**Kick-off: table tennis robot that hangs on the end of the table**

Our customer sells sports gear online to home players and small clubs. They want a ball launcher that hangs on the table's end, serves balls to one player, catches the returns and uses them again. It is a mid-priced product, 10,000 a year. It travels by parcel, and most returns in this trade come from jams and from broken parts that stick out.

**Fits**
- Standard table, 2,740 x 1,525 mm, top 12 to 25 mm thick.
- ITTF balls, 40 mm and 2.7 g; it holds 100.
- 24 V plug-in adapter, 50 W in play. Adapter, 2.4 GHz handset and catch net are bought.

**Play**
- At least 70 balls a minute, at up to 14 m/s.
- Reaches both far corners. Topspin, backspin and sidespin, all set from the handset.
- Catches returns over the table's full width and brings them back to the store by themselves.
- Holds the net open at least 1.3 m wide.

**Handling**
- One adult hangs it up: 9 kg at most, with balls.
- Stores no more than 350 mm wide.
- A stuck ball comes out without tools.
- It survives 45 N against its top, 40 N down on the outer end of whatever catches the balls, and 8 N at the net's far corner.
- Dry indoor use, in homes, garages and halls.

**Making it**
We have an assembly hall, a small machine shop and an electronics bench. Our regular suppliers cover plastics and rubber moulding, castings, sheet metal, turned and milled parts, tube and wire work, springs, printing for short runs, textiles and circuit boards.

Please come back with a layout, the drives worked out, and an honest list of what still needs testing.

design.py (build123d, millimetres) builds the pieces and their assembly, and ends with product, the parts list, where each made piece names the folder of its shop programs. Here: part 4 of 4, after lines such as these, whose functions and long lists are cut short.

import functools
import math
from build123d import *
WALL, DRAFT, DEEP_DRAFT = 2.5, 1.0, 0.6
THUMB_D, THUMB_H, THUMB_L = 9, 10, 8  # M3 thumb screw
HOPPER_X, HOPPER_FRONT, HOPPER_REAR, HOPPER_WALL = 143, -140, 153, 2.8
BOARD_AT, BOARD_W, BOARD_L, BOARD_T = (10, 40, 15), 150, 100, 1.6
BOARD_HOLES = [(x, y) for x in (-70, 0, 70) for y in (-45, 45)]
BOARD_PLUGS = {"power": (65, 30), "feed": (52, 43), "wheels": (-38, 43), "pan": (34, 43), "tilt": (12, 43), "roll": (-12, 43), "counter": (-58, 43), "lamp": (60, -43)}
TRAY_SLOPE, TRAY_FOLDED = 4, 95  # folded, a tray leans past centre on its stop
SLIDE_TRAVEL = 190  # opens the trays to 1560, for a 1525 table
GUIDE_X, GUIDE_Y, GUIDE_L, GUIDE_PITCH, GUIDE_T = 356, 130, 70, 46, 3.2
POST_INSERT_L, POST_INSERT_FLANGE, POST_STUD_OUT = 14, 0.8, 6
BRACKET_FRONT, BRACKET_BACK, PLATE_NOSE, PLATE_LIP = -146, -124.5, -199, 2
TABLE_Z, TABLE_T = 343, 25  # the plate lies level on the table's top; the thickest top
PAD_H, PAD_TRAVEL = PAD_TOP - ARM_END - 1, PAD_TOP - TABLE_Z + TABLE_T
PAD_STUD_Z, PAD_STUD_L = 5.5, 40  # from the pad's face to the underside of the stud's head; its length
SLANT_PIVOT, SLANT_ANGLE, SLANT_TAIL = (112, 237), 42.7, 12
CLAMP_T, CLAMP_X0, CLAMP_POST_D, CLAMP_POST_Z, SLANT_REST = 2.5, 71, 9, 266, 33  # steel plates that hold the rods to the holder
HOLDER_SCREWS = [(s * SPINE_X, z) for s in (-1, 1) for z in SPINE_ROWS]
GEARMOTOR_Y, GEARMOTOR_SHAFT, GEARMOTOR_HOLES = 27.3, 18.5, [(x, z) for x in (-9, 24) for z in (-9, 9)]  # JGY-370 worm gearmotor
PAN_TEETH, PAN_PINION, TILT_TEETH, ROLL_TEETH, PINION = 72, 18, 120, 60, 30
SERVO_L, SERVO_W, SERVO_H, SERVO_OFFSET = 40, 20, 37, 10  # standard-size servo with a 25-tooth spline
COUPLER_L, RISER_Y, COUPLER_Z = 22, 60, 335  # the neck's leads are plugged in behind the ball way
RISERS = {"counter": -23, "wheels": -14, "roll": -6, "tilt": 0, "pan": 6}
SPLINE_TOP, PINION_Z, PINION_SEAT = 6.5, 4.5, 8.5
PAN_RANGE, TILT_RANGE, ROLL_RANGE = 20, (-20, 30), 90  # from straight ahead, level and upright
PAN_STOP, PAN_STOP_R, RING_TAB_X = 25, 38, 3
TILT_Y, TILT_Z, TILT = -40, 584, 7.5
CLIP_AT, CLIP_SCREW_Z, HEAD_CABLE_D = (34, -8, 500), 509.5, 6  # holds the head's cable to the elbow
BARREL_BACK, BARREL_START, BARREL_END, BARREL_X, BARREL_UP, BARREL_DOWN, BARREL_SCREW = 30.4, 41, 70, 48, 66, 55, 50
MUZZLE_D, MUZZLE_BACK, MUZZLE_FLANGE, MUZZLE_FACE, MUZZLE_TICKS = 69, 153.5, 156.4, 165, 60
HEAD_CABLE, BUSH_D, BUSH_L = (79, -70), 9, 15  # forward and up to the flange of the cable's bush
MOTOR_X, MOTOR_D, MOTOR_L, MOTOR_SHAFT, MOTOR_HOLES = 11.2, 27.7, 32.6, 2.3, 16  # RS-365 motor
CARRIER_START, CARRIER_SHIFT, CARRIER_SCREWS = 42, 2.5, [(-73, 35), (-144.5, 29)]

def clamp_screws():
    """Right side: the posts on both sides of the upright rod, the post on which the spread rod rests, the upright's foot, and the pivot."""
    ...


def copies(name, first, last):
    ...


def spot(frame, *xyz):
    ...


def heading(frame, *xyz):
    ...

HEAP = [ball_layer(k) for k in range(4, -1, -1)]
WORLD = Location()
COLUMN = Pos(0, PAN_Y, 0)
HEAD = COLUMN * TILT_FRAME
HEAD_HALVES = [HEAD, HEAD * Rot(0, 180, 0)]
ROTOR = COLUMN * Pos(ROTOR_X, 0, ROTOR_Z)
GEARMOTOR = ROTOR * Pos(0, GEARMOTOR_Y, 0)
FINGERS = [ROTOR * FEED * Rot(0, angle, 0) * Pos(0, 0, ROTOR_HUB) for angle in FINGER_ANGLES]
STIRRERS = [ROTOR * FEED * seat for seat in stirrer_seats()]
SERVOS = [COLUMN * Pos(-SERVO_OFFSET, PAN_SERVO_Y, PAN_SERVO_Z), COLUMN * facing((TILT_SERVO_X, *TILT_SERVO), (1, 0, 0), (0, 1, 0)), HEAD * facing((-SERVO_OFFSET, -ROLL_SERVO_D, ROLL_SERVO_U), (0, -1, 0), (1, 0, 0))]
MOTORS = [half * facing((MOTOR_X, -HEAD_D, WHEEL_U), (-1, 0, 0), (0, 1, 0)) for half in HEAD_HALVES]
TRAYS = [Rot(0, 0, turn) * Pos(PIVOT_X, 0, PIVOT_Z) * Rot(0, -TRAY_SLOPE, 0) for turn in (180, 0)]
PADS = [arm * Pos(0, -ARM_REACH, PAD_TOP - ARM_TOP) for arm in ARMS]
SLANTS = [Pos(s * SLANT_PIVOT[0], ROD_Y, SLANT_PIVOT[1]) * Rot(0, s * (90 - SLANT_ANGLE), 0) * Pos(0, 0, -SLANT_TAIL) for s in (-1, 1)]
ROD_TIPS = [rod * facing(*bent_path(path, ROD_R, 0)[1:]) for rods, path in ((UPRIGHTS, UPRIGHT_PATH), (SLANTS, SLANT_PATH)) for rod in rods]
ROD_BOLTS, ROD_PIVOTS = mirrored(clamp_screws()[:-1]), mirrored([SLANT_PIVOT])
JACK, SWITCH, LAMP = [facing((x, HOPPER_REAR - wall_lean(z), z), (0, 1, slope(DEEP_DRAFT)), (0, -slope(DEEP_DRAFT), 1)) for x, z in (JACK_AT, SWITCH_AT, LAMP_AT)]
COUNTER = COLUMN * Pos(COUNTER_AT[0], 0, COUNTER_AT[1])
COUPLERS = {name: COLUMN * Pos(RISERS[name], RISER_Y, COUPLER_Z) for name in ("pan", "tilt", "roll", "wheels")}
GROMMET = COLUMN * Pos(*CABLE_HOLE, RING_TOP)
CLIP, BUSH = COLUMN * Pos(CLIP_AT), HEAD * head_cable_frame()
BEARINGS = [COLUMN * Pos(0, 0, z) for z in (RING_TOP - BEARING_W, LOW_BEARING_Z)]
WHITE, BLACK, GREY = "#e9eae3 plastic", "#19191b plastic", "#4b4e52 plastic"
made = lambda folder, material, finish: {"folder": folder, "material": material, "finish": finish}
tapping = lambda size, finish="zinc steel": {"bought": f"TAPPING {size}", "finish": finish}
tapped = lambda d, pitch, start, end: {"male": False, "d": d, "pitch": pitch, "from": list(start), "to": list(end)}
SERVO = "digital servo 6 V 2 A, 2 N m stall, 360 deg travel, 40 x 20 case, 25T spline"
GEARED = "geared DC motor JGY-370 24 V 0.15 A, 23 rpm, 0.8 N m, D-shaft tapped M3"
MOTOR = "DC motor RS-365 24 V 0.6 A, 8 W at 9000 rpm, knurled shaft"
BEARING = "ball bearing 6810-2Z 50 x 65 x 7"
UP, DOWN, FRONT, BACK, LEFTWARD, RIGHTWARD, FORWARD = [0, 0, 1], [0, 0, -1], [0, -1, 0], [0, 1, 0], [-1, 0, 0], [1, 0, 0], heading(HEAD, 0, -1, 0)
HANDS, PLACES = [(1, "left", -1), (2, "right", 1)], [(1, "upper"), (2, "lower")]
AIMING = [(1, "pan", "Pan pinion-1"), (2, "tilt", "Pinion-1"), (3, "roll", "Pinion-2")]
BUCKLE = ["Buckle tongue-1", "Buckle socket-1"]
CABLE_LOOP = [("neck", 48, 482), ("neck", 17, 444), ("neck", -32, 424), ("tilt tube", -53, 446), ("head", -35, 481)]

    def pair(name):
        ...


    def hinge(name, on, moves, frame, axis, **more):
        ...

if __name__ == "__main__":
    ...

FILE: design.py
    def servo_drive(joint, k, ratio):
        """The servo gives 0.5 N m without rest, 2 N m stalled and 375 degrees a second; the gears pass on nine tenths."""
        return {"joint": joint, "by": [f"Servo-{k}", f"Servo output-{k}"], "rated": 0.45 * ratio, "peak": 1.8 * ratio, "speed": 375 / ratio}

    def at(body, frame, xyz, way=None):
        return [body, spot(frame, *xyz), *([heading(frame, *way)] if way else [])]

    def lead(d, finish, *points):
        return {"d": d, "finish": finish, "through": list(points)}

    def plug(name, offset=0, way=1):
        x, y = BOARD_PLUGS[name]
        return at("base", Pos(BOARD_AT), (x + offset, y, BOARD_T + 1), (0, 0, way))

    def riser(name):
        """From a plug under the feeder to the bay, and up the back of the column, through the coupler if the lead has one."""
        x = RISERS[name]
        heights = [95, 275, *([COUPLER_Z - COUPLER_L / 2, COUPLER_Z + COUPLER_L / 2] if name in COUPLERS else [])]
        return [plug(name), at("base", WORLD, ((BOARD_AT[0] + BOARD_PLUGS[name][0] + x) / 2, 125, 48), (0, 1, 0)), *[at("base", COLUMN, (x, RISER_Y, z), UP) for z in heights]]

    def through_ring(x, y):
        """Up beside the pan servo and through the grommet, which grips the three leads side by side."""
        return [at("base", GROMMET, (x, y, z), UP) for z in (-65, -WALL - 1.5, 1.5)]

    def in_neck(*points):
        return [at("neck", COLUMN, point) for point in points]

    def motor_lead(k, pole):
        """A core of the head cable, round the wheel to a terminal of the upper (0) or the lower (1) motor."""
        way = [(22, -86, -54), (37, -88, -15), (42, -94, 22)] if k == 0 else [(-20, -86, -58), (-44, -92, -47)]
        over = [at("head", MOTORS[k], (0, 8, -MOTOR_L - 2))] if pole < 0 else []
        start = at("head", BUSH, (1 - 2 * k, pole, -4), (0, 0, -1))
        return lead(1.5, "red rubber" if pole > 0 else "black rubber", start, *[at("head", HEAD, (x, y + pole, z)) for x, y, z in way], *over, at("head", MOTORS[k], (10 * pole, 0, -MOTOR_L - 2)))

    def play(stroke, pan, tilt, roll):
        return {"pan": pan, "tilt": tilt, "roll": roll, "feed": 135 * stroke, "upper wheel": 1440 * stroke, "lower wheel": 720 * stroke}

    def put(names, way=None, travel=None):
        return {"put": [names] if isinstance(names, str) else names, **({"from": way, "travel": travel} if way else {})}

    product = {
        "name": "Table tennis robot",
        "yearly": 10000,
        "pieces": {
            "Hopper": made("hopper", "ABS", WHITE),
            "Skirt": made("skirt", "ABS", WHITE),
            "Hopper floor": made("hopper_floor", "ABS", WHITE),
            "Badge": made("badge", "ABS", "#8d8f8e plastic"),
            "Left front cheek": made("left_front_cheek", "ABS", WHITE),
            "Right front cheek": made("right_front_cheek", "ABS", WHITE),
            "Left rear cheek": made("left_rear_cheek", "ABS", WHITE),
            "Right rear cheek": made("right_rear_cheek", "ABS", WHITE),
            "Tray": made("tray", "ABS", WHITE),
            "Tray extension": made("tray_extension", "ABS", WHITE),
            "Guide block": made("guide_block", "acetal (POM)", WHITE),
            "Mount plate": made("mount_plate", "ABS", WHITE),
            "Table bracket": made("table_bracket", "PA6-GF30", BLACK),
            "Mount post": made("mount_post", "mild steel S235", "zinc steel"),
            "Support arm": made("support_arm", "mild steel S235", "black paint"),
            "Arm pad": made("arm_pad", "TPE", "black rubber"),
            "Rod holder": made("rod_holder", "PA6-GF30", BLACK),
            "Rod clamp": {**made("rod_clamp", "steel DC01", "zinc steel"), "threads": [tapped(4, 0.7, (*hole, 0), (*hole, CLAMP_T)) for hole in clamp_screws()]},
            "Upright rod": made("upright_rod", "structural steel S355", "black paint"),
            "Slanting rod": made("slanting_rod", "structural steel S355", "black paint"),
            "Column front": made("column_front", "ABS", WHITE),
            "Column back": made("column_back", "ABS", WHITE),
            "Window": made("window", "PC", "#1d1e22 plastic"),  # smoked, and a little light comes through
            "Ball channel": made("ball_channel", "ABS", BLACK),
            "Channel cover": made("channel_cover", "PC", "clear"),
            "Feed rotor": made("feed_rotor", "PA6-GF30", BLACK),
            "Feed finger": made("feed_finger", "spring steel", "steel"),
            "Stirring spring": {**made("stirring_spring", "stainless steel 304", "stainless steel"), "flexible": True},
            "Check spring": {**made("check_spring", "stainless spring steel 301", "stainless steel"), "flexible": True},
            "Collar": made("collar", "ABS", WHITE),
            "Pan ring": made("pan_ring", "PA6-GF30", "#333537 plastic"),
            "Bearing spacer": made("bearing_spacer", "PA6-GF30", BLACK),
            "Pan sector": made("pan_sector", "PA6-GF30", BLACK),
            "Pan pinion": made("pan_pinion", "PA6-GF30", BLACK),
            "Pinion": made("pinion", "acetal (POM)", BLACK),
            "Left elbow": made("left_elbow", "PA6-GF30", BLACK),
            "Right elbow": made("right_elbow", "PA6-GF30", BLACK),
            "Left neck shell": made("left_neck_shell", "ABS", WHITE),
            "Right neck shell": made("right_neck_shell", "ABS", WHITE),
            "Left tilt tube": made("left_tilt_tube", "PA6-GF30", BLACK),
            "Right tilt tube": made("right_tilt_tube", "PA6-GF30", BLACK),
            "Yoke": made("yoke", "PA6-GF30", BLACK),
            "Barrel": made("barrel", "ABS", WHITE),
            "Roll gear": made("roll_gear", "acetal (POM)", BLACK),
            "Wheel carrier": made("wheel_carrier", "PA6-GF30", BLACK),
            "Ball retainer": {**made("ball_retainer", "stainless spring steel 301", "stainless steel"), "flexible": True},
            "Wheel hub": made("wheel_hub", "PA6-GF30", BLACK),
            "Wheel tread": made("wheel_tread", "TPE", "black rubber"),  # a grade that bonds to nylon, Shore 40 A: it gives 1.5 a side and nips the ball with 29 N, enough for 16 m/s at a friction of 0.45
            "Left head shell": made("left_head_shell", "ABS", WHITE),
            "Right head shell": made("right_head_shell", "ABS", WHITE),
            "Vent disc": made("vent_disc", "ABS", GREY),
            "Muzzle ring": made("muzzle_ring", "ABS", "#7d828e plastic"),
            "Seam strip": made("seam_strip", "ABS", "#aeb4b0 plastic"),
            "Control board": {"folder": "control_board", "material": "FR4", "finish": "green plastic"},  # the green is its solder mask
            "Servo": {"bought": SERVO, "finish": "black plastic", "grams": 58},
            "Servo output": {"bought": SERVO, "finish": "brass", "material": "brass", "grams": 2, "threads": [tapped(3, 0.5, (0, 0, SPLINE_TOP), (0, 0, SPLINE_TOP - 6))]},
            "Feed gearmotor": {"bought": GEARED, "finish": "zinc steel", "grams": 159, "threads": [tapped(3, 0.5, (x, 0, z), (x, 6, z)) for x, z in GEARMOTOR_HOLES]},
            "Feed shaft": {"bought": GEARED, "finish": "steel", "material": "steel", "grams": 6, "threads": [tapped(3, 0.5, (0, -GEARMOTOR_SHAFT, 0), (0, 6 - GEARMOTOR_SHAFT, 0))]},
            "Wheel motor": {"bought": MOTOR, "finish": "zinc steel", "grams": 60, "threads": [tapped(2.5, 0.45, (s * MOTOR_HOLES / 2, 0, 0), (s * MOTOR_HOLES / 2, 0, -4)) for s in (-1, 1)]},
            "Motor shaft": {"bought": MOTOR, "finish": "steel", "material": "steel", "grams": 1.5},
            "Bearing outer ring": {"bought": BEARING, "finish": "steel", "material": "steel", "grams": 33},
            "Bearing inner ring": {"bought": BEARING, "finish": "steel", "material": "steel", "grams": 19},
            "Circlip": {"bought": "circlip DIN 471 50 x 2", "finish": "blackened steel", "material": "spring steel", "grams": 10, "flexible": True},
            "Ball counter": {"bought": "reflective infrared sensor 3.3 V 20 mA, 3 leads", "finish": "black plastic", "grams": 2},
            "Servo coupler": {"bought": "keyed 3-way servo plug and socket, 3 A", "finish": "black plastic", "grams": 1},
            "Head coupler": {"bought": "keyed 4-way plug and socket, 3 A", "finish": "black plastic", "grams": 2},
            "Grommet": {"bought": "slit rubber grommet for a 15 hole, 9.5 bore", "finish": "black rubber", "material": "rubber", "grams": 1},
            "Status lamp": {"bought": "LED 5", "finish": "green plastic"},
            "Cable clip": {"bought": "nylon P-clip for 6 mm cable", "finish": "black plastic", "material": "PA6", "grams": 0.5},
            "Cable bush": {"bought": "flanged strain-relief bush for 6 mm cable", "finish": "black rubber", "material": "rubber", "grams": 1},
            "Supply jack": {"bought": "JACK 5.5x2.1"},
            "Jack nut": {"bought": "ISO4035 M8x1"},
            "Power switch": {"bought": "SWITCH rocker"},
            "Ball": {"bought": "table tennis ball 40 mm", "finish": "white plastic", "grams": 2.7, "prop": True},
            "Foot pad": {"bought": "FOOT 16x1.5"},
            "Strap": {"bought": "polypropylene webbing 25 x 1.2", "finish": "black fabric", "material": "fabric", "grams": 4},  # bought by the metre, then cut and sewn
            "Buckle tongue": {"bought": "side-release buckle 25 mm, male half", "finish": "black plastic", "material": "acetal (POM)", "grams": 6},
            "Buckle socket": {"bought": "side-release buckle 25 mm, female half", "finish": "black plastic", "material": "acetal (POM)", "grams": 8},
            "Rod cap": {"bought": "vinyl end cap 10 x 14", "finish": "black rubber", "material": "rubber", "grams": 1},
            "Tube insert": {"bought": "knurled tube insert M6 for 15 x 1.2 tube", "finish": "zinc steel", "material": "steel", "grams": 11, "threads": [tapped(6, 1, (0, 0, 0.8), (0, 0, -14))]},
            "Pad stud": {"bought": f"ISO4017 M6x{PAD_STUD_L}"},
            "Post insert": {"bought": "barbed tube insert M6 for 12 x 12 x 1 tube", "finish": "zinc steel", "material": "steel", "grams": 9, "threads": [tapped(6, 1, (0, 0, POST_INSERT_FLANGE), (0, 0, -POST_INSERT_L))]},
            "Bracket stud": {"bought": "ROD M6x25"},  # fitted with thread lock
            "Dome nut": {"bought": "DIN1587 M6", "finish": "blackened steel"},  # fitted with thread lock
            "Tilt pin": {"bought": "half-length grooved pin ISO 8745 6 x 16", "finish": "steel", "material": "steel", "grams": 3.5},
            "Pivot screw": {"bought": "ISO7045 M5x25"},
            "Pivot washer": {"bought": "ISO7089 M5"},
            "Pivot nut": {"bought": "ISO7040 M5"},
            "Rod screw": {"bought": "ISO7045 M4x35", "finish": "blackened steel"},  # fitted with thread lock
            "Wave washer": {"bought": "DIN137 M4"},
            "Side washer": {"bought": "ISO7089 M3"},
            **{f"{name} insert": {"bought": "INSERT M3x4"} for name in ("Window", "Side")},
            **{f"{name} screw": {"bought": "knurled thumb screw M3x8, head 9 x 10", "finish": finish, "material": "steel", "grams": 4.5, "threads": [{"male": True, "d": 3, "pitch": 0.5, "from": [0, 0, 0], "to": [0, 0, -THUMB_L]}]} for name, finish in (("Window", "blackened steel"), ("Side", "zinc steel"))},
            "Motor screw": {"bought": "ISO7045 M2.5x5"},  # fitted with thread lock
            **{f"{name} screw": {"bought": "ISO7045 M3x6"} for name in ("Gearmotor", "Rotor", "Pinion")},  # fitted with thread lock
            **{f"{name} screw": tapping("2.9x9.5") for name in ("Board", "Channel", "Servo", "Elbow", "Neck", "Tilt", "Barrel", "Carrier", "Head", "Sector", "Clip")},
            **{f"{name} screw": tapping("3.5x13") for name in ("Floor", "Skirt", "Cheek")},
            "Holder screw": tapping("3.5x19"),
            "Mount screw": tapping("3.5x22"),
            "Ring screw": tapping("2.9x9.5", "blackened steel"),
            "Column screw": tapping("2.9x25"),
            "Counter screw": tapping("2.2x13"),
            **{f"{name} screw": tapping("2.2x6.5") for name in ("Disc", "Retainer")},
            "Arm screw": tapping("3.5x9.5"),
            "Net screw": tapping("4.2x9.5"),  # holds the net's hem; the net is left out
            "Guide screw": {"bought": "countersunk tapping screw ISO 7050 ST4.2x16", "finish": "zinc steel", "material": "steel", "grams": 1.3, "threads": [{"male": True, "d": 4.2, "pitch": -1.4, "from": [0, 0, -2], "to": [0, 0, -16]}]},
        },
        "bodies": {
            "base": ["Hopper-1"],
            "rotor": ["Feed rotor-1", "Feed shaft-1", "Rotor screw-1", *copies("Stirring spring", 1, 2), *copies("Feed finger", 1, 4)],
            "neck": [*pair("elbow"), *pair("neck shell"), *copies("Elbow screw", 1, 3), *copies("Neck screw", 1, 8), *copies("Tilt pin", 1, 2), "Servo-2", *copies("Servo screw", 5, 8), "Cable clip-1", "Clip screw-1", "Pan sector-1", "Sector screw-1", "Bearing spacer-1", "Circlip-1", *copies("Bearing inner ring", 1, 2)],
            "tilt tube": [*pair("tilt tube"), *copies("Tilt screw", 1, 2), "Servo-3", "Yoke-1", "Barrel-1", *copies("Barrel screw", 1, 2)],
            "head": ["Roll gear-1", *pair("head shell"), "Muzzle ring-1", "Cable bush-1", *[copy for name in ("Wheel carrier", "Ball retainer", "Retainer screw", "Wheel motor", "Vent disc", "Seam strip") for copy in copies(name, 1, 2)], *[copy for name in ("Carrier", "Motor", "Head", "Disc") for copy in copies(f"{name} screw", 1, 4)]],
            **{f"{axis} pinion": [f"Servo output-{k}", gear, f"Pinion screw-{k}"] for k, axis, gear in AIMING},
            **{f"{place} wheel": [f"Motor shaft-{k}", f"Wheel hub-{k}", f"Wheel tread-{k}"] for k, place in PLACES},
            **{f"{hand} tray": [f"Tray-{k}", *copies("Guide block", 2 * k - 1, 2 * k), *copies("Guide screw", 4 * k - 3, 4 * k)] for k, hand, _ in HANDS},
            **{f"{hand} extension": [f"Tray extension-{k}", f"Strap-{k}", BUCKLE[k - 1]] for k, hand, _ in HANDS},
            **{f"{hand} rod": [f"Slanting rod-{k}", f"Rod cap-{k + 2}"] for k, hand, _ in HANDS},
            **{f"{hand} pad": [f"Arm pad-{k}", f"Pad stud-{k}"] for k, hand, _ in HANDS},
        },
        "joins": [
            ["Badge-1", "Hopper-1", "glue"],
            *[[foot, "Skirt-1", "glue"] for foot in copies("Foot pad", 1, 4)],
            ["Power switch-1", "Hopper-1", "snap"],
            ["Status lamp-1", "Hopper-1", "glue"],
            ["Grommet-1", "Pan ring-1", "snap"],
            ["Pan sector-1", "Right elbow-1", "clamp"],
            *[[finger, "Feed rotor-1", "press"] for finger in copies("Feed finger", 1, 4)],  # wound onto its peg, which the end coils grip
            *[entry for k, hand, _ in HANDS for entry in (
                [BUCKLE[k - 1], f"Strap-{k}", "sew"],  # the webbing goes round the buckle's bar and is sewn to itself
                [f"Tube insert-{k}", f"Support arm-{k}", "press"],
                [f"Post insert-{k}", f"Mount post-{k}", "press"],
                [f"Window insert-{k}", "Channel cover-1", "press"],
                [f"Side insert-{k}", "Pan ring-1", "press"],
                [f"Arm pad-{k}", f"Pad stud-{k}", "overmould"],
                [f"Rod cap-{k}", f"Upright rod-{k}", "press"],
                [f"Rod cap-{k + 2}", f"Slanting rod-{k}", "press"],
                [f"Stirring spring-{k}", "Feed rotor-1", "press"],  # wound onto its peg, which the end coils grip
                [f"Bearing outer ring-{k}", "Pan ring-1", "press"],  # a moulded seat may come out a slip fit; shoulder and circlip hold the rings
                [f"Tilt pin-{k}", pair("elbow")[k - 1], "press"],
                [f"Wheel hub-{k}", f"Motor shaft-{k}", "press"],
                [f"Wheel tread-{k}", f"Wheel hub-{k}", "overmould"],
            )],
        ],
        "joints": [
            hinge("feed", "base", "rotor", ROTOR, (0, -1, 0)),
            hinge("pan", "base", "neck", BEARINGS[0], (0, 0, 1), range=[-PAN_STOP, PAN_STOP]),  # the controller keeps to PAN_RANGE
            hinge("tilt", "neck", "tilt tube", HEAD, (-1, 0, 0), range=[end - TILT for end in TILT_RANGE]),
            hinge("roll", "tilt tube", "head", HEAD * Pos(0, -BARREL_SCREW, 0), (0, -1, 0), range=[-ROLL_RANGE, ROLL_RANGE]),
            hinge("pan pinion", "base", "pan pinion", SERVOS[0], (0, 0, 1)),
            hinge("tilt pinion", "neck", "tilt pinion", SERVOS[1], (0, 0, -1)),
            hinge("roll pinion", "tilt tube", "roll pinion", SERVOS[2], (0, 0, 1)),
            *[hinge(f"{place} wheel", "head", f"{place} wheel", MOTORS[k - 1], (0, 0, 1)) for k, place in PLACES],
            *[hinge(f"{hand} fold", "base", f"{hand} tray", TRAYS[k - 1], (0, -1, 0), range=[0, TRAY_FOLDED - TRAY_SLOPE], holds_by="hand") for k, hand, _ in HANDS],
            *[{**hinge(f"{hand} slide", f"{hand} tray", f"{hand} extension", TRAYS[k - 1] * Pos(GUIDE_X, 0, 0), (1, 0, 0), range=[0, SLIDE_TRAVEL]), "type": "slide"} for k, hand, _ in HANDS],
            *[hinge(f"{hand} rod", "base", f"{hand} rod", SLANTS[k - 1] * Pos(0, 0, SLANT_TAIL), (0, -side, 0), range=[0, 90 - SLANT_ANGLE], holds_by=[f"Slanting rod-{k}", "Rod holder-1"]) for k, hand, side in HANDS],  # the pivot screw sets the fork's friction, which keeps a folded rod upright
            *[{**hinge(f"{hand} pad", "base", f"{hand} pad", PADS[k - 1], (0, 0, 1), range=[-360 * PAD_TRAVEL, 360 * 8], comes_out=True), "type": "screw", "pitch": 1} for k, hand, _ in HANDS],
        ],

        "stops": [{"joint": "pan", "at": side * PAN_STOP, "between": ["Pan sector-1", "Pan ring-1"]} for side in (-1, 1)] + [entry for k, hand, _ in HANDS for entry in (
            {"joint": f"{hand} fold", "at": 0, "between": [f"Tray-{k}", pair("front cheek")[k - 1]]},
            {"joint": f"{hand} fold", "at": TRAY_FOLDED - TRAY_SLOPE, "between": [f"Tray-{k}", pair("front cheek")[k - 1]]},
            {"joint": f"{hand} slide", "at": 0, "between": [f"Tray extension-{k}", f"Tray-{k}"]},
            {"joint": f"{hand} slide", "at": SLIDE_TRAVEL, "between": [f"Tray extension-{k}", f"Guide block-{2 * k}"]},
            {"joint": f"{hand} rod", "at": 0, "between": [f"Slanting rod-{k}", "Rod holder-1"]},
            {"joint": f"{hand} rod", "at": 90 - SLANT_ANGLE, "between": [f"Slanting rod-{k}", "Rod holder-1"]},
        )],
        "couples": [
            {"follows": "pan pinion", "drive": "pan", "ratio": -PAN_TEETH / PAN_PINION, "between": ["Pan pinion-1", "Pan sector-1"]},
            {"follows": "tilt pinion", "drive": "tilt", "ratio": -TILT_TEETH / PINION, "between": ["Pinion-1", "Right tilt tube-1"]},
            {"follows": "roll pinion", "drive": "roll", "ratio": -ROLL_TEETH / PINION, "between": ["Pinion-2", "Roll gear-1"]},
        ],
        "drives": [
            {"joint": "feed", "by": ["Feed gearmotor-1", "Feed shaft-1"], "rated": 0.8, "peak": 1, "speed": 138},  # four pockets: 92 balls a minute; the driver limits the peak
            servo_drive("pan", 1, PAN_TEETH / PAN_PINION),
            servo_drive("tilt", 2, TILT_TEETH / PINION),
            servo_drive("roll", 3, ROLL_TEETH / PINION),
            *[{"joint": f"{place} wheel", "by": [f"Wheel motor-{k}", f"Motor shaft-{k}"], "rated": 0.008, "peak": 0.045, "speed": 42000} for k, place in PLACES],  # 20 m/s at the rim, 16 m/s for the ball
        ],
        "tools": [{"on": "Muzzle ring-1", "at": spot(HEAD, 0, -MUZZLE_FACE, 0), "payload_kg": 0.0027}],
        # 24 V, 5 A from a plug-in adapter: jack, rocker switch (it cuts all drives), 5 A slow fuse on the board. 1.8 A in play, 4.2 A with every drive stalled.
        #   Wheel motors, 0.6 A each, 2.2 A at their peak: an H-bridge each, which also brakes them, and a 0.75 A resettable fuse; four cores in the head cable,
        #   with a coupler, then a pair to each motor. One shunt limits the two together to 2.2 A. The controller reads their back-EMF for the speed,
        #   and stops wheels and feed when the shunt shows a stall for 0.5 s.
        #   Feed gearmotor, 0.15 A: an H-bridge that limits it to 0.22 A; the controller reads the shunt and reverses on a jam; a pair of its own.
        # 6 V, 3 A three times, from a step-down converter for each servo: 0.5 A while it moves, 2 A as it starts or stalls; three cores and a coupler each.
        #   The controller reads each servo's current on a shunt and switches the converters. Over 0.8 A for 50 ms, starts apart (37 N where head and neck close),
        #   it backs that axis off by 10 degrees and stops wheels and feed; if the current stays, it cuts the 6 V. The last 10 degrees of tilt are run at 30 degrees a second.
        # 3.3 V, 0.1 A from a converter of its own on the 24 V: controller, 2.4 GHz radio, the ball counter on three cores, the status lamp on two.
        # The player sets, starts and pauses it with the set's 2.4 GHz handset, which like the adapter and the net is left out
        "cables": [
            lead(1.8, "red rubber", at("base", JACK, (0, 0, -13), (0, 0, -1)), at("base", JACK, (0, 10, -28)), at("base", SWITCH, (3.5, -4, -30)), at("base", SWITCH, (3.5, 0, -17), (0, 0, 1))),
            lead(1.8, "red rubber", at("base", SWITCH, (-3.5, 0, -17), (0, 0, -1)), at("base", WORLD, (84, 105, 70)), plug("power", 2, -1)),
            lead(1.8, "black rubber", at("base", JACK, (-3, 0, -12), (0, 0, -1)), at("base", WORLD, (66, 105, 68)), plug("power", -2, -1)),
            lead(3, "black rubber", plug("feed"), at("base", WORLD, (44, 125, 52)), at("base", WORLD, (44, 158, 105)), at("base", GEARMOTOR, (62.5, 11, 3.5), (-1, 0, 0))),
            lead(2.4, "black rubber", plug("lamp"), at("base", WORLD, (80, 60, 70)), at("base", LAMP, (0, 0, -HOPPER_WALL - 5), (0, 0, 1))),
            lead(3, "black rubber", *riser("counter"), at("base", COLUMN, (-22, 44, 320)), at("base", COLUMN, (-22, 40, 352)), at("base", COLUMN, (-34, 22, 371)), at("base", COUNTER, (-5.8, 1.5, -5.5), (0, -1, 0))),
            lead(3, "black rubber", *riser("pan"), at("base", SERVOS[0], (10, 0, -SERVO_H), (0, 0, 1))),
            # the leads of tilt and roll rise in a slack bow behind the elbow; the head cable runs half a turn round the spigot, and panning only widens or narrows that turn
            lead(3, "black rubber", *riser("tilt"), *through_ring(-2.6, 1.8), *in_neck((-36, 50, 512), (-32, 72, 555), (-28, 55, 595)), at("neck", SERVOS[1], (-4, 0, -SERVO_H), (0, 0, 1))),
            lead(3, "black rubber", *riser("roll"), *through_ring(-2.9, -1.3), *in_neck((-41, 48, 512), (-40, 72, 558), (-38, 48, 612), (-24, 8, 628)), at("tilt tube", SERVOS[2], (-4, 0, -SERVO_H), (0, 0, 1))),
            lead(HEAD_CABLE_D, "black rubber", *riser("wheels")[:-1]),
            lead(HEAD_CABLE_D, "black rubber", riser("wheels")[-1], *through_ring(1.6, -0.2), *in_neck((-24, 41, 501), (0, 52, 505), (27, 43, 504), (38, 21, 501)), *[at("neck", CLIP, (0, y, 0), FRONT) for y in (5, -5)], at("neck", COLUMN, (18, -33, 496)), at("neck", COLUMN, (0, -55, 494), (0, -1, -0.2)),
                 *[at(body, WORLD, (0, y, z)) for body, y, z in CABLE_LOOP], *[at("head", BUSH, (0, 0, z), (0, 0, -1)) for z in (BUSH_L, -4)]),
            *[motor_lead(k, pole) for k in (0, 1) for pole in (-1, 1)],
        ],
        "order": [
            {"group": "pan ring", "steps": [
                put("Pan ring-1"),
                *[put(f"Side insert-{k}", [side, 0, 0], 10) for k, _, side in HANDS],
                put(["Bearing outer ring-1", "Bearing inner ring-1"], UP, 20),
                put("Bearing spacer-1", DOWN, 50),
                put(["Bearing outer ring-2", "Bearing inner ring-2"], DOWN, 45),
            ]},
            {"group": "pan drive", "steps": [put(["Servo-1", "Servo output-1"]), put("Pan pinion-1", UP, 15), put("Pinion screw-1", UP, 15)]},
            *[{"group": f"{place} shell", "steps": [put(shell), put(f"Vent disc-{k}", way, 20), put(copies("Disc screw", 2 * k - 1, 2 * k), other, 65)]} for k, place, shell, way, other in ((1, "right", "Right head shell-1", RIGHTWARD, LEFTWARD), (2, "left", "Left head shell-1", LEFTWARD, RIGHTWARD))],
            *[{"group": f"{place} wheel", "steps": [put(f"Wheel hub-{k}"), put(f"Wheel tread-{k}", RIGHTWARD, 20), put([f"Wheel motor-{k}", f"Motor shaft-{k}"], heading(MOTORS[k - 1], 0, 0, -1), 20)]} for k, place in PLACES],  # the tread is moulded on
            {"group": "neck", "steps": [
                put("Right elbow-1"),
                put("Left elbow-1", LEFTWARD, 40),
                put(copies("Elbow screw", 1, 3), LEFTWARD, 50),
                put("Tilt pin-1", LEFTWARD, 20),
                put("Tilt pin-2", RIGHTWARD, 20),
                put(["Servo-2", "Servo output-2"], RIGHTWARD, 55),
                put(copies("Servo screw", 5, 8), RIGHTWARD, 35),
                put("Pinion-1", RIGHTWARD, 20),
                put("Pinion screw-2", RIGHTWARD, 20),
                put("Right tilt tube-1", RIGHTWARD, 50),
                put(["Servo-3", "Servo output-3"], LEFTWARD, 70),
                put("Left tilt tube-1", LEFTWARD, 50),
                put(copies("Tilt screw", 1, 2), LEFTWARD, 50),
                put("Yoke-1", FORWARD, 60),
                put("Roll gear-1", FORWARD, 50),
                put("Pinion-2", FORWARD, 55),
                put("Pinion screw-3", FORWARD, 55),
                put("Barrel-1", FORWARD, 45),
                put("Barrel screw-1", LEFTWARD, 20),
                put("Barrel screw-2", RIGHTWARD, 20),
                *[{"put": [f"Wheel carrier-{k}"], "path": [heading(half, CARRIER_SHIFT, 0, 0), heading(half, 0, -125, 0)]} for k, half in enumerate(HEAD_HALVES, 1)],
                put(copies("Carrier screw", 1, 2), RIGHTWARD, 60),
                put(copies("Carrier screw", 3, 4), LEFTWARD, 60),
                *[step for k, place, way, other in ((1, "upper", RIGHTWARD, LEFTWARD), (2, "lower", LEFTWARD, RIGHTWARD)) for step in (
                    put(f"@{place} wheel", heading(HEAD_HALVES[k - 1], 0, 0, 1), 50),
                    put(copies("Motor screw", 2 * k - 1, 2 * k), other, 70),
                    put(f"Ball retainer-{k}", way, 25),
                    put(f"Retainer screw-{k}", way, 25),
                )],
                put("Muzzle ring-1", FORWARD, 15),
                put("@right shell", RIGHTWARD, 60),
                put([*copies("Seam strip", 1, 2), "Cable bush-1"], LEFTWARD, 60),
                put("@left shell", LEFTWARD, 60),
                put(copies("Head screw", 1, 3), LEFTWARD, 75),
                put("Head screw-4", RIGHTWARD, 35),
                put("@pan ring", DOWN, 45),
                put("Pan sector-1", DOWN, 40),
                put("Sector screw-1", FRONT, 40),
                put("Circlip-1", DOWN, 30),
                put("@pan drive", DOWN, 35),
                put(copies("Servo screw", 1, 4), DOWN, 45),
                put("Cable clip-1", RIGHTWARD, 15),
                put("Clip screw-1", RIGHTWARD, 15),
                put("Grommet-1", UP, 8),
                put("Right neck shell-1", RIGHTWARD, 70),
                put("Left neck shell-1", LEFTWARD, 70),
                put(copies("Neck screw", 1, 6), LEFTWARD, 75),
                put(copies("Neck screw", 7, 8), RIGHTWARD, 40),
            ]},
            {"group": "rotor", "steps": [put("Feed rotor-1"), *[put(f"Feed finger-{k}", heading(place, 0, 0, 1), 10) for k, place in enumerate(FINGERS, 1)]]},
            {"group": "cover", "steps": [put("Channel cover-1"), *[put(f"Window insert-{k}", [side, 0, 0], 10) for k, _, side in HANDS]]},
            {"group": "column", "steps": [
                put("Ball channel-1"),
                put(["Feed gearmotor-1", "Feed shaft-1"], BACK, 30),
                put(copies("Gearmotor screw", 1, 4), FRONT, 35),
                put("@rotor", FRONT, 30),
                put("Rotor screw-1", FRONT, 55),
                *[put(f"Stirring spring-{k}", heading(place, 0, 0, 1), 15) for k, place in enumerate(STIRRERS, 1)],
                put(["Check spring-1", "Ball counter-1"], FRONT, 15),
                put(copies("Counter screw", 1, 2), FRONT, 20),
                put("@cover", FRONT, 90),
                put(copies("Channel screw", 1, 3), FRONT, 70),
                {"put": ["Column front-1"], "path": [[0, 4, 0], [0, 0, 260]]},
                put("Collar-1", UP, 20),
                put("@neck", UP, 80),
                put("Ring screw-1", FRONT, 20),
                *[put(f"Side {name}-{k}", [side, 0, 0], 25) for name in ("washer", "screw") for k, _, side in HANDS],
                put([*copies("Servo coupler", 1, 3), "Head coupler-1"], BACK, 20),  # plugged together while the back is open
                {"put": ["Column back-1"], "path": [[0, 0, -16], [0, 80, 0]]},  # it hooks under the collar
                put(copies("Column screw", 1, 4), BACK, 95),
                put("Window-1", FRONT, 60),
                *[put(f"Window screw-{k}", [side, 0, 0], 20) for k, _, side in HANDS],
            ]},
            {"group": "skirt", "steps": [put("Skirt-1"), put(copies("Foot pad", 1, 4), DOWN, 5), put("Control board-1", UP, 60), put(copies("Board screw", 1, len(BOARD_HOLES)), UP, 70)]},
            *[{"group": f"{hand} tray", "steps": [
                put(f"Tray-{k}"),
                put(f"Tray extension-{k}", heading(TRAYS[k - 1], 0, 0, 1), 35),
                put(copies("Guide block", 2 * k - 1, 2 * k), heading(TRAYS[k - 1], 0, 0, 1), 25),
                put(copies("Guide screw", 4 * k - 3, 4 * k), heading(TRAYS[k - 1], 0, 0, 1), 25),
                {"put": [f"Strap-{k}"], "in_place": "threaded"},
                put(BUCKLE[k - 1], DOWN, 15),  # threaded onto the strap before that is sewn
            ]} for k, hand, _ in HANDS],
            *[{"group": f"{hand} pad", "steps": [put(f"Pad stud-{k}"), put(f"Arm pad-{k}", UP, 45)]} for k, hand, _ in HANDS],  # the pad is moulded on
            *[{"group": f"{hand} post", "steps": [put(f"Mount post-{k}"), put(f"Post insert-{k}", UP, 20), put(f"Bracket stud-{k}", UP, 20)]} for k, hand, _ in HANDS],
            *[{"group": f"{hand} rear cheek", "steps": [put(pair("rear cheek")[k - 1]), put(f"Pivot nut-{k + 2}", BACK, 15)]} for k, hand, _ in HANDS],
            {"group": "rods", "steps": [
                put("Rod holder-1"),
                put([*copies("Upright rod", 1, 2), *copies("Slanting rod", 1, 2)], FRONT, 15),
                put(copies("Rod clamp", 1, 2), FRONT, 15),
                put(copies("Wave washer", 1, 2), BACK, 10),
                put(copies("Rod screw", 1, len(ROD_BOLTS + ROD_PIVOTS)), BACK, 40),
                *[put(f"Rod cap-{k}", heading(tip, 0, 0, 1), 20) for k, tip in enumerate(ROD_TIPS, 1)],
            ]},
            {"group": "bracket", "steps": [
                put("Table bracket-1"),
                put(copies("Support arm", 1, 2), DOWN, 50),
                put(copies("Arm screw", 1, 2), FRONT, 15),
                put(copies("Tube insert", 1, 2), UP, 20),
                *[put(f"@{hand} pad", UP, 20) for _, hand, _ in HANDS],
            ]},
            put("Hopper-1"),
            put("Badge-1", FRONT, 10),
            {"put": ["@column"], "path": [[0, -60, 0], [0, 0, 200]]},
            put("@rods", BACK, 30),
            put(copies("Holder screw", 1, len(HOLDER_SCREWS)), BACK, 35),
            put("Hopper floor-1", DOWN, 115),
            put(copies("Floor screw", 1, 4), DOWN, 125),
            put(["Supply jack-1", "Power switch-1"], heading(JACK, 0, 0, 1), 25),
            put("Jack nut-1", heading(JACK, 0, 0, -1), 15),
            put("Status lamp-1", heading(LAMP, 0, 0, -1), 15),
            put("@skirt", DOWN, 15),
            put(copies("Skirt screw", 1, 4), DOWN, 70),
            *[put(f"@{hand} rear cheek", UP, 50) for _, hand, _ in HANDS],
            put(copies("Cheek screw", 9, 16), FRONT, 20),
            *[put(f"@{hand} tray", FRONT, 15) for _, hand, _ in HANDS],
            put(pair("front cheek"), FRONT, 40),
            put(copies("Cheek screw", 1, 8), BACK, 20),
            put(copies("Pivot nut", 1, 2), FRONT, 15),
            *[put(copies(f"Pivot {name}", k, k + 1), way, 30) for name in ("washer", "screw") for k, way in ((1, BACK), (3, FRONT))],
            *[put(f"@{hand} post", UP, 200) for _, hand, _ in HANDS],
            put("Mount plate-1", FRONT, 35),
            put(copies("Mount screw", 1, 4), BACK, 30),
            put(copies("Net screw", 1, 2), FRONT, 15),
            put("@bracket", UP, 15),
            put(copies("Dome nut", 1, 2), UP, 15),
            *[{"put": copies("Ball", 1, sum(map(len, HEAP[:k + 1])))[-len(layer):], "path": [[0, 0, 400 - layer[0][2]], [0, -450, 0]]} for k, layer in enumerate(HEAP)],
        ],
        "show": [
            {"move": play(1, -PAN_RANGE, -20, 0), "seconds": 1.2},
            {"move": play(2, PAN_RANGE, 0, 0), "seconds": 1.4},
            {"move": play(3, 8, 15, -ROLL_RANGE), "seconds": 1.2},
            {"move": play(4, -10, -7.5, 60), "seconds": 1.4},
            {"move": play(5, 0, 0, 0), "seconds": 1},
        ],
        "carries": [{"on": ["Hopper floor-1"], "newtons": 3}],  # 100 balls
        "spec": {
            "grams": 7000,
            "volts": 24,
            "watts": 50,
            # hung on the table's end, the plate lies on the top and the pads bear under it
            "loads": [{"on": "Table bracket-1", "newtons": 190, "way": UP, "at": [0, (BRACKET_FRONT + PLATE_NOSE) / 2, TABLE_Z]}, *[{"on": f"Arm pad-{k}", "newtons": 58, "way": DOWN} for k, _, _ in HANDS]],
        },
    }
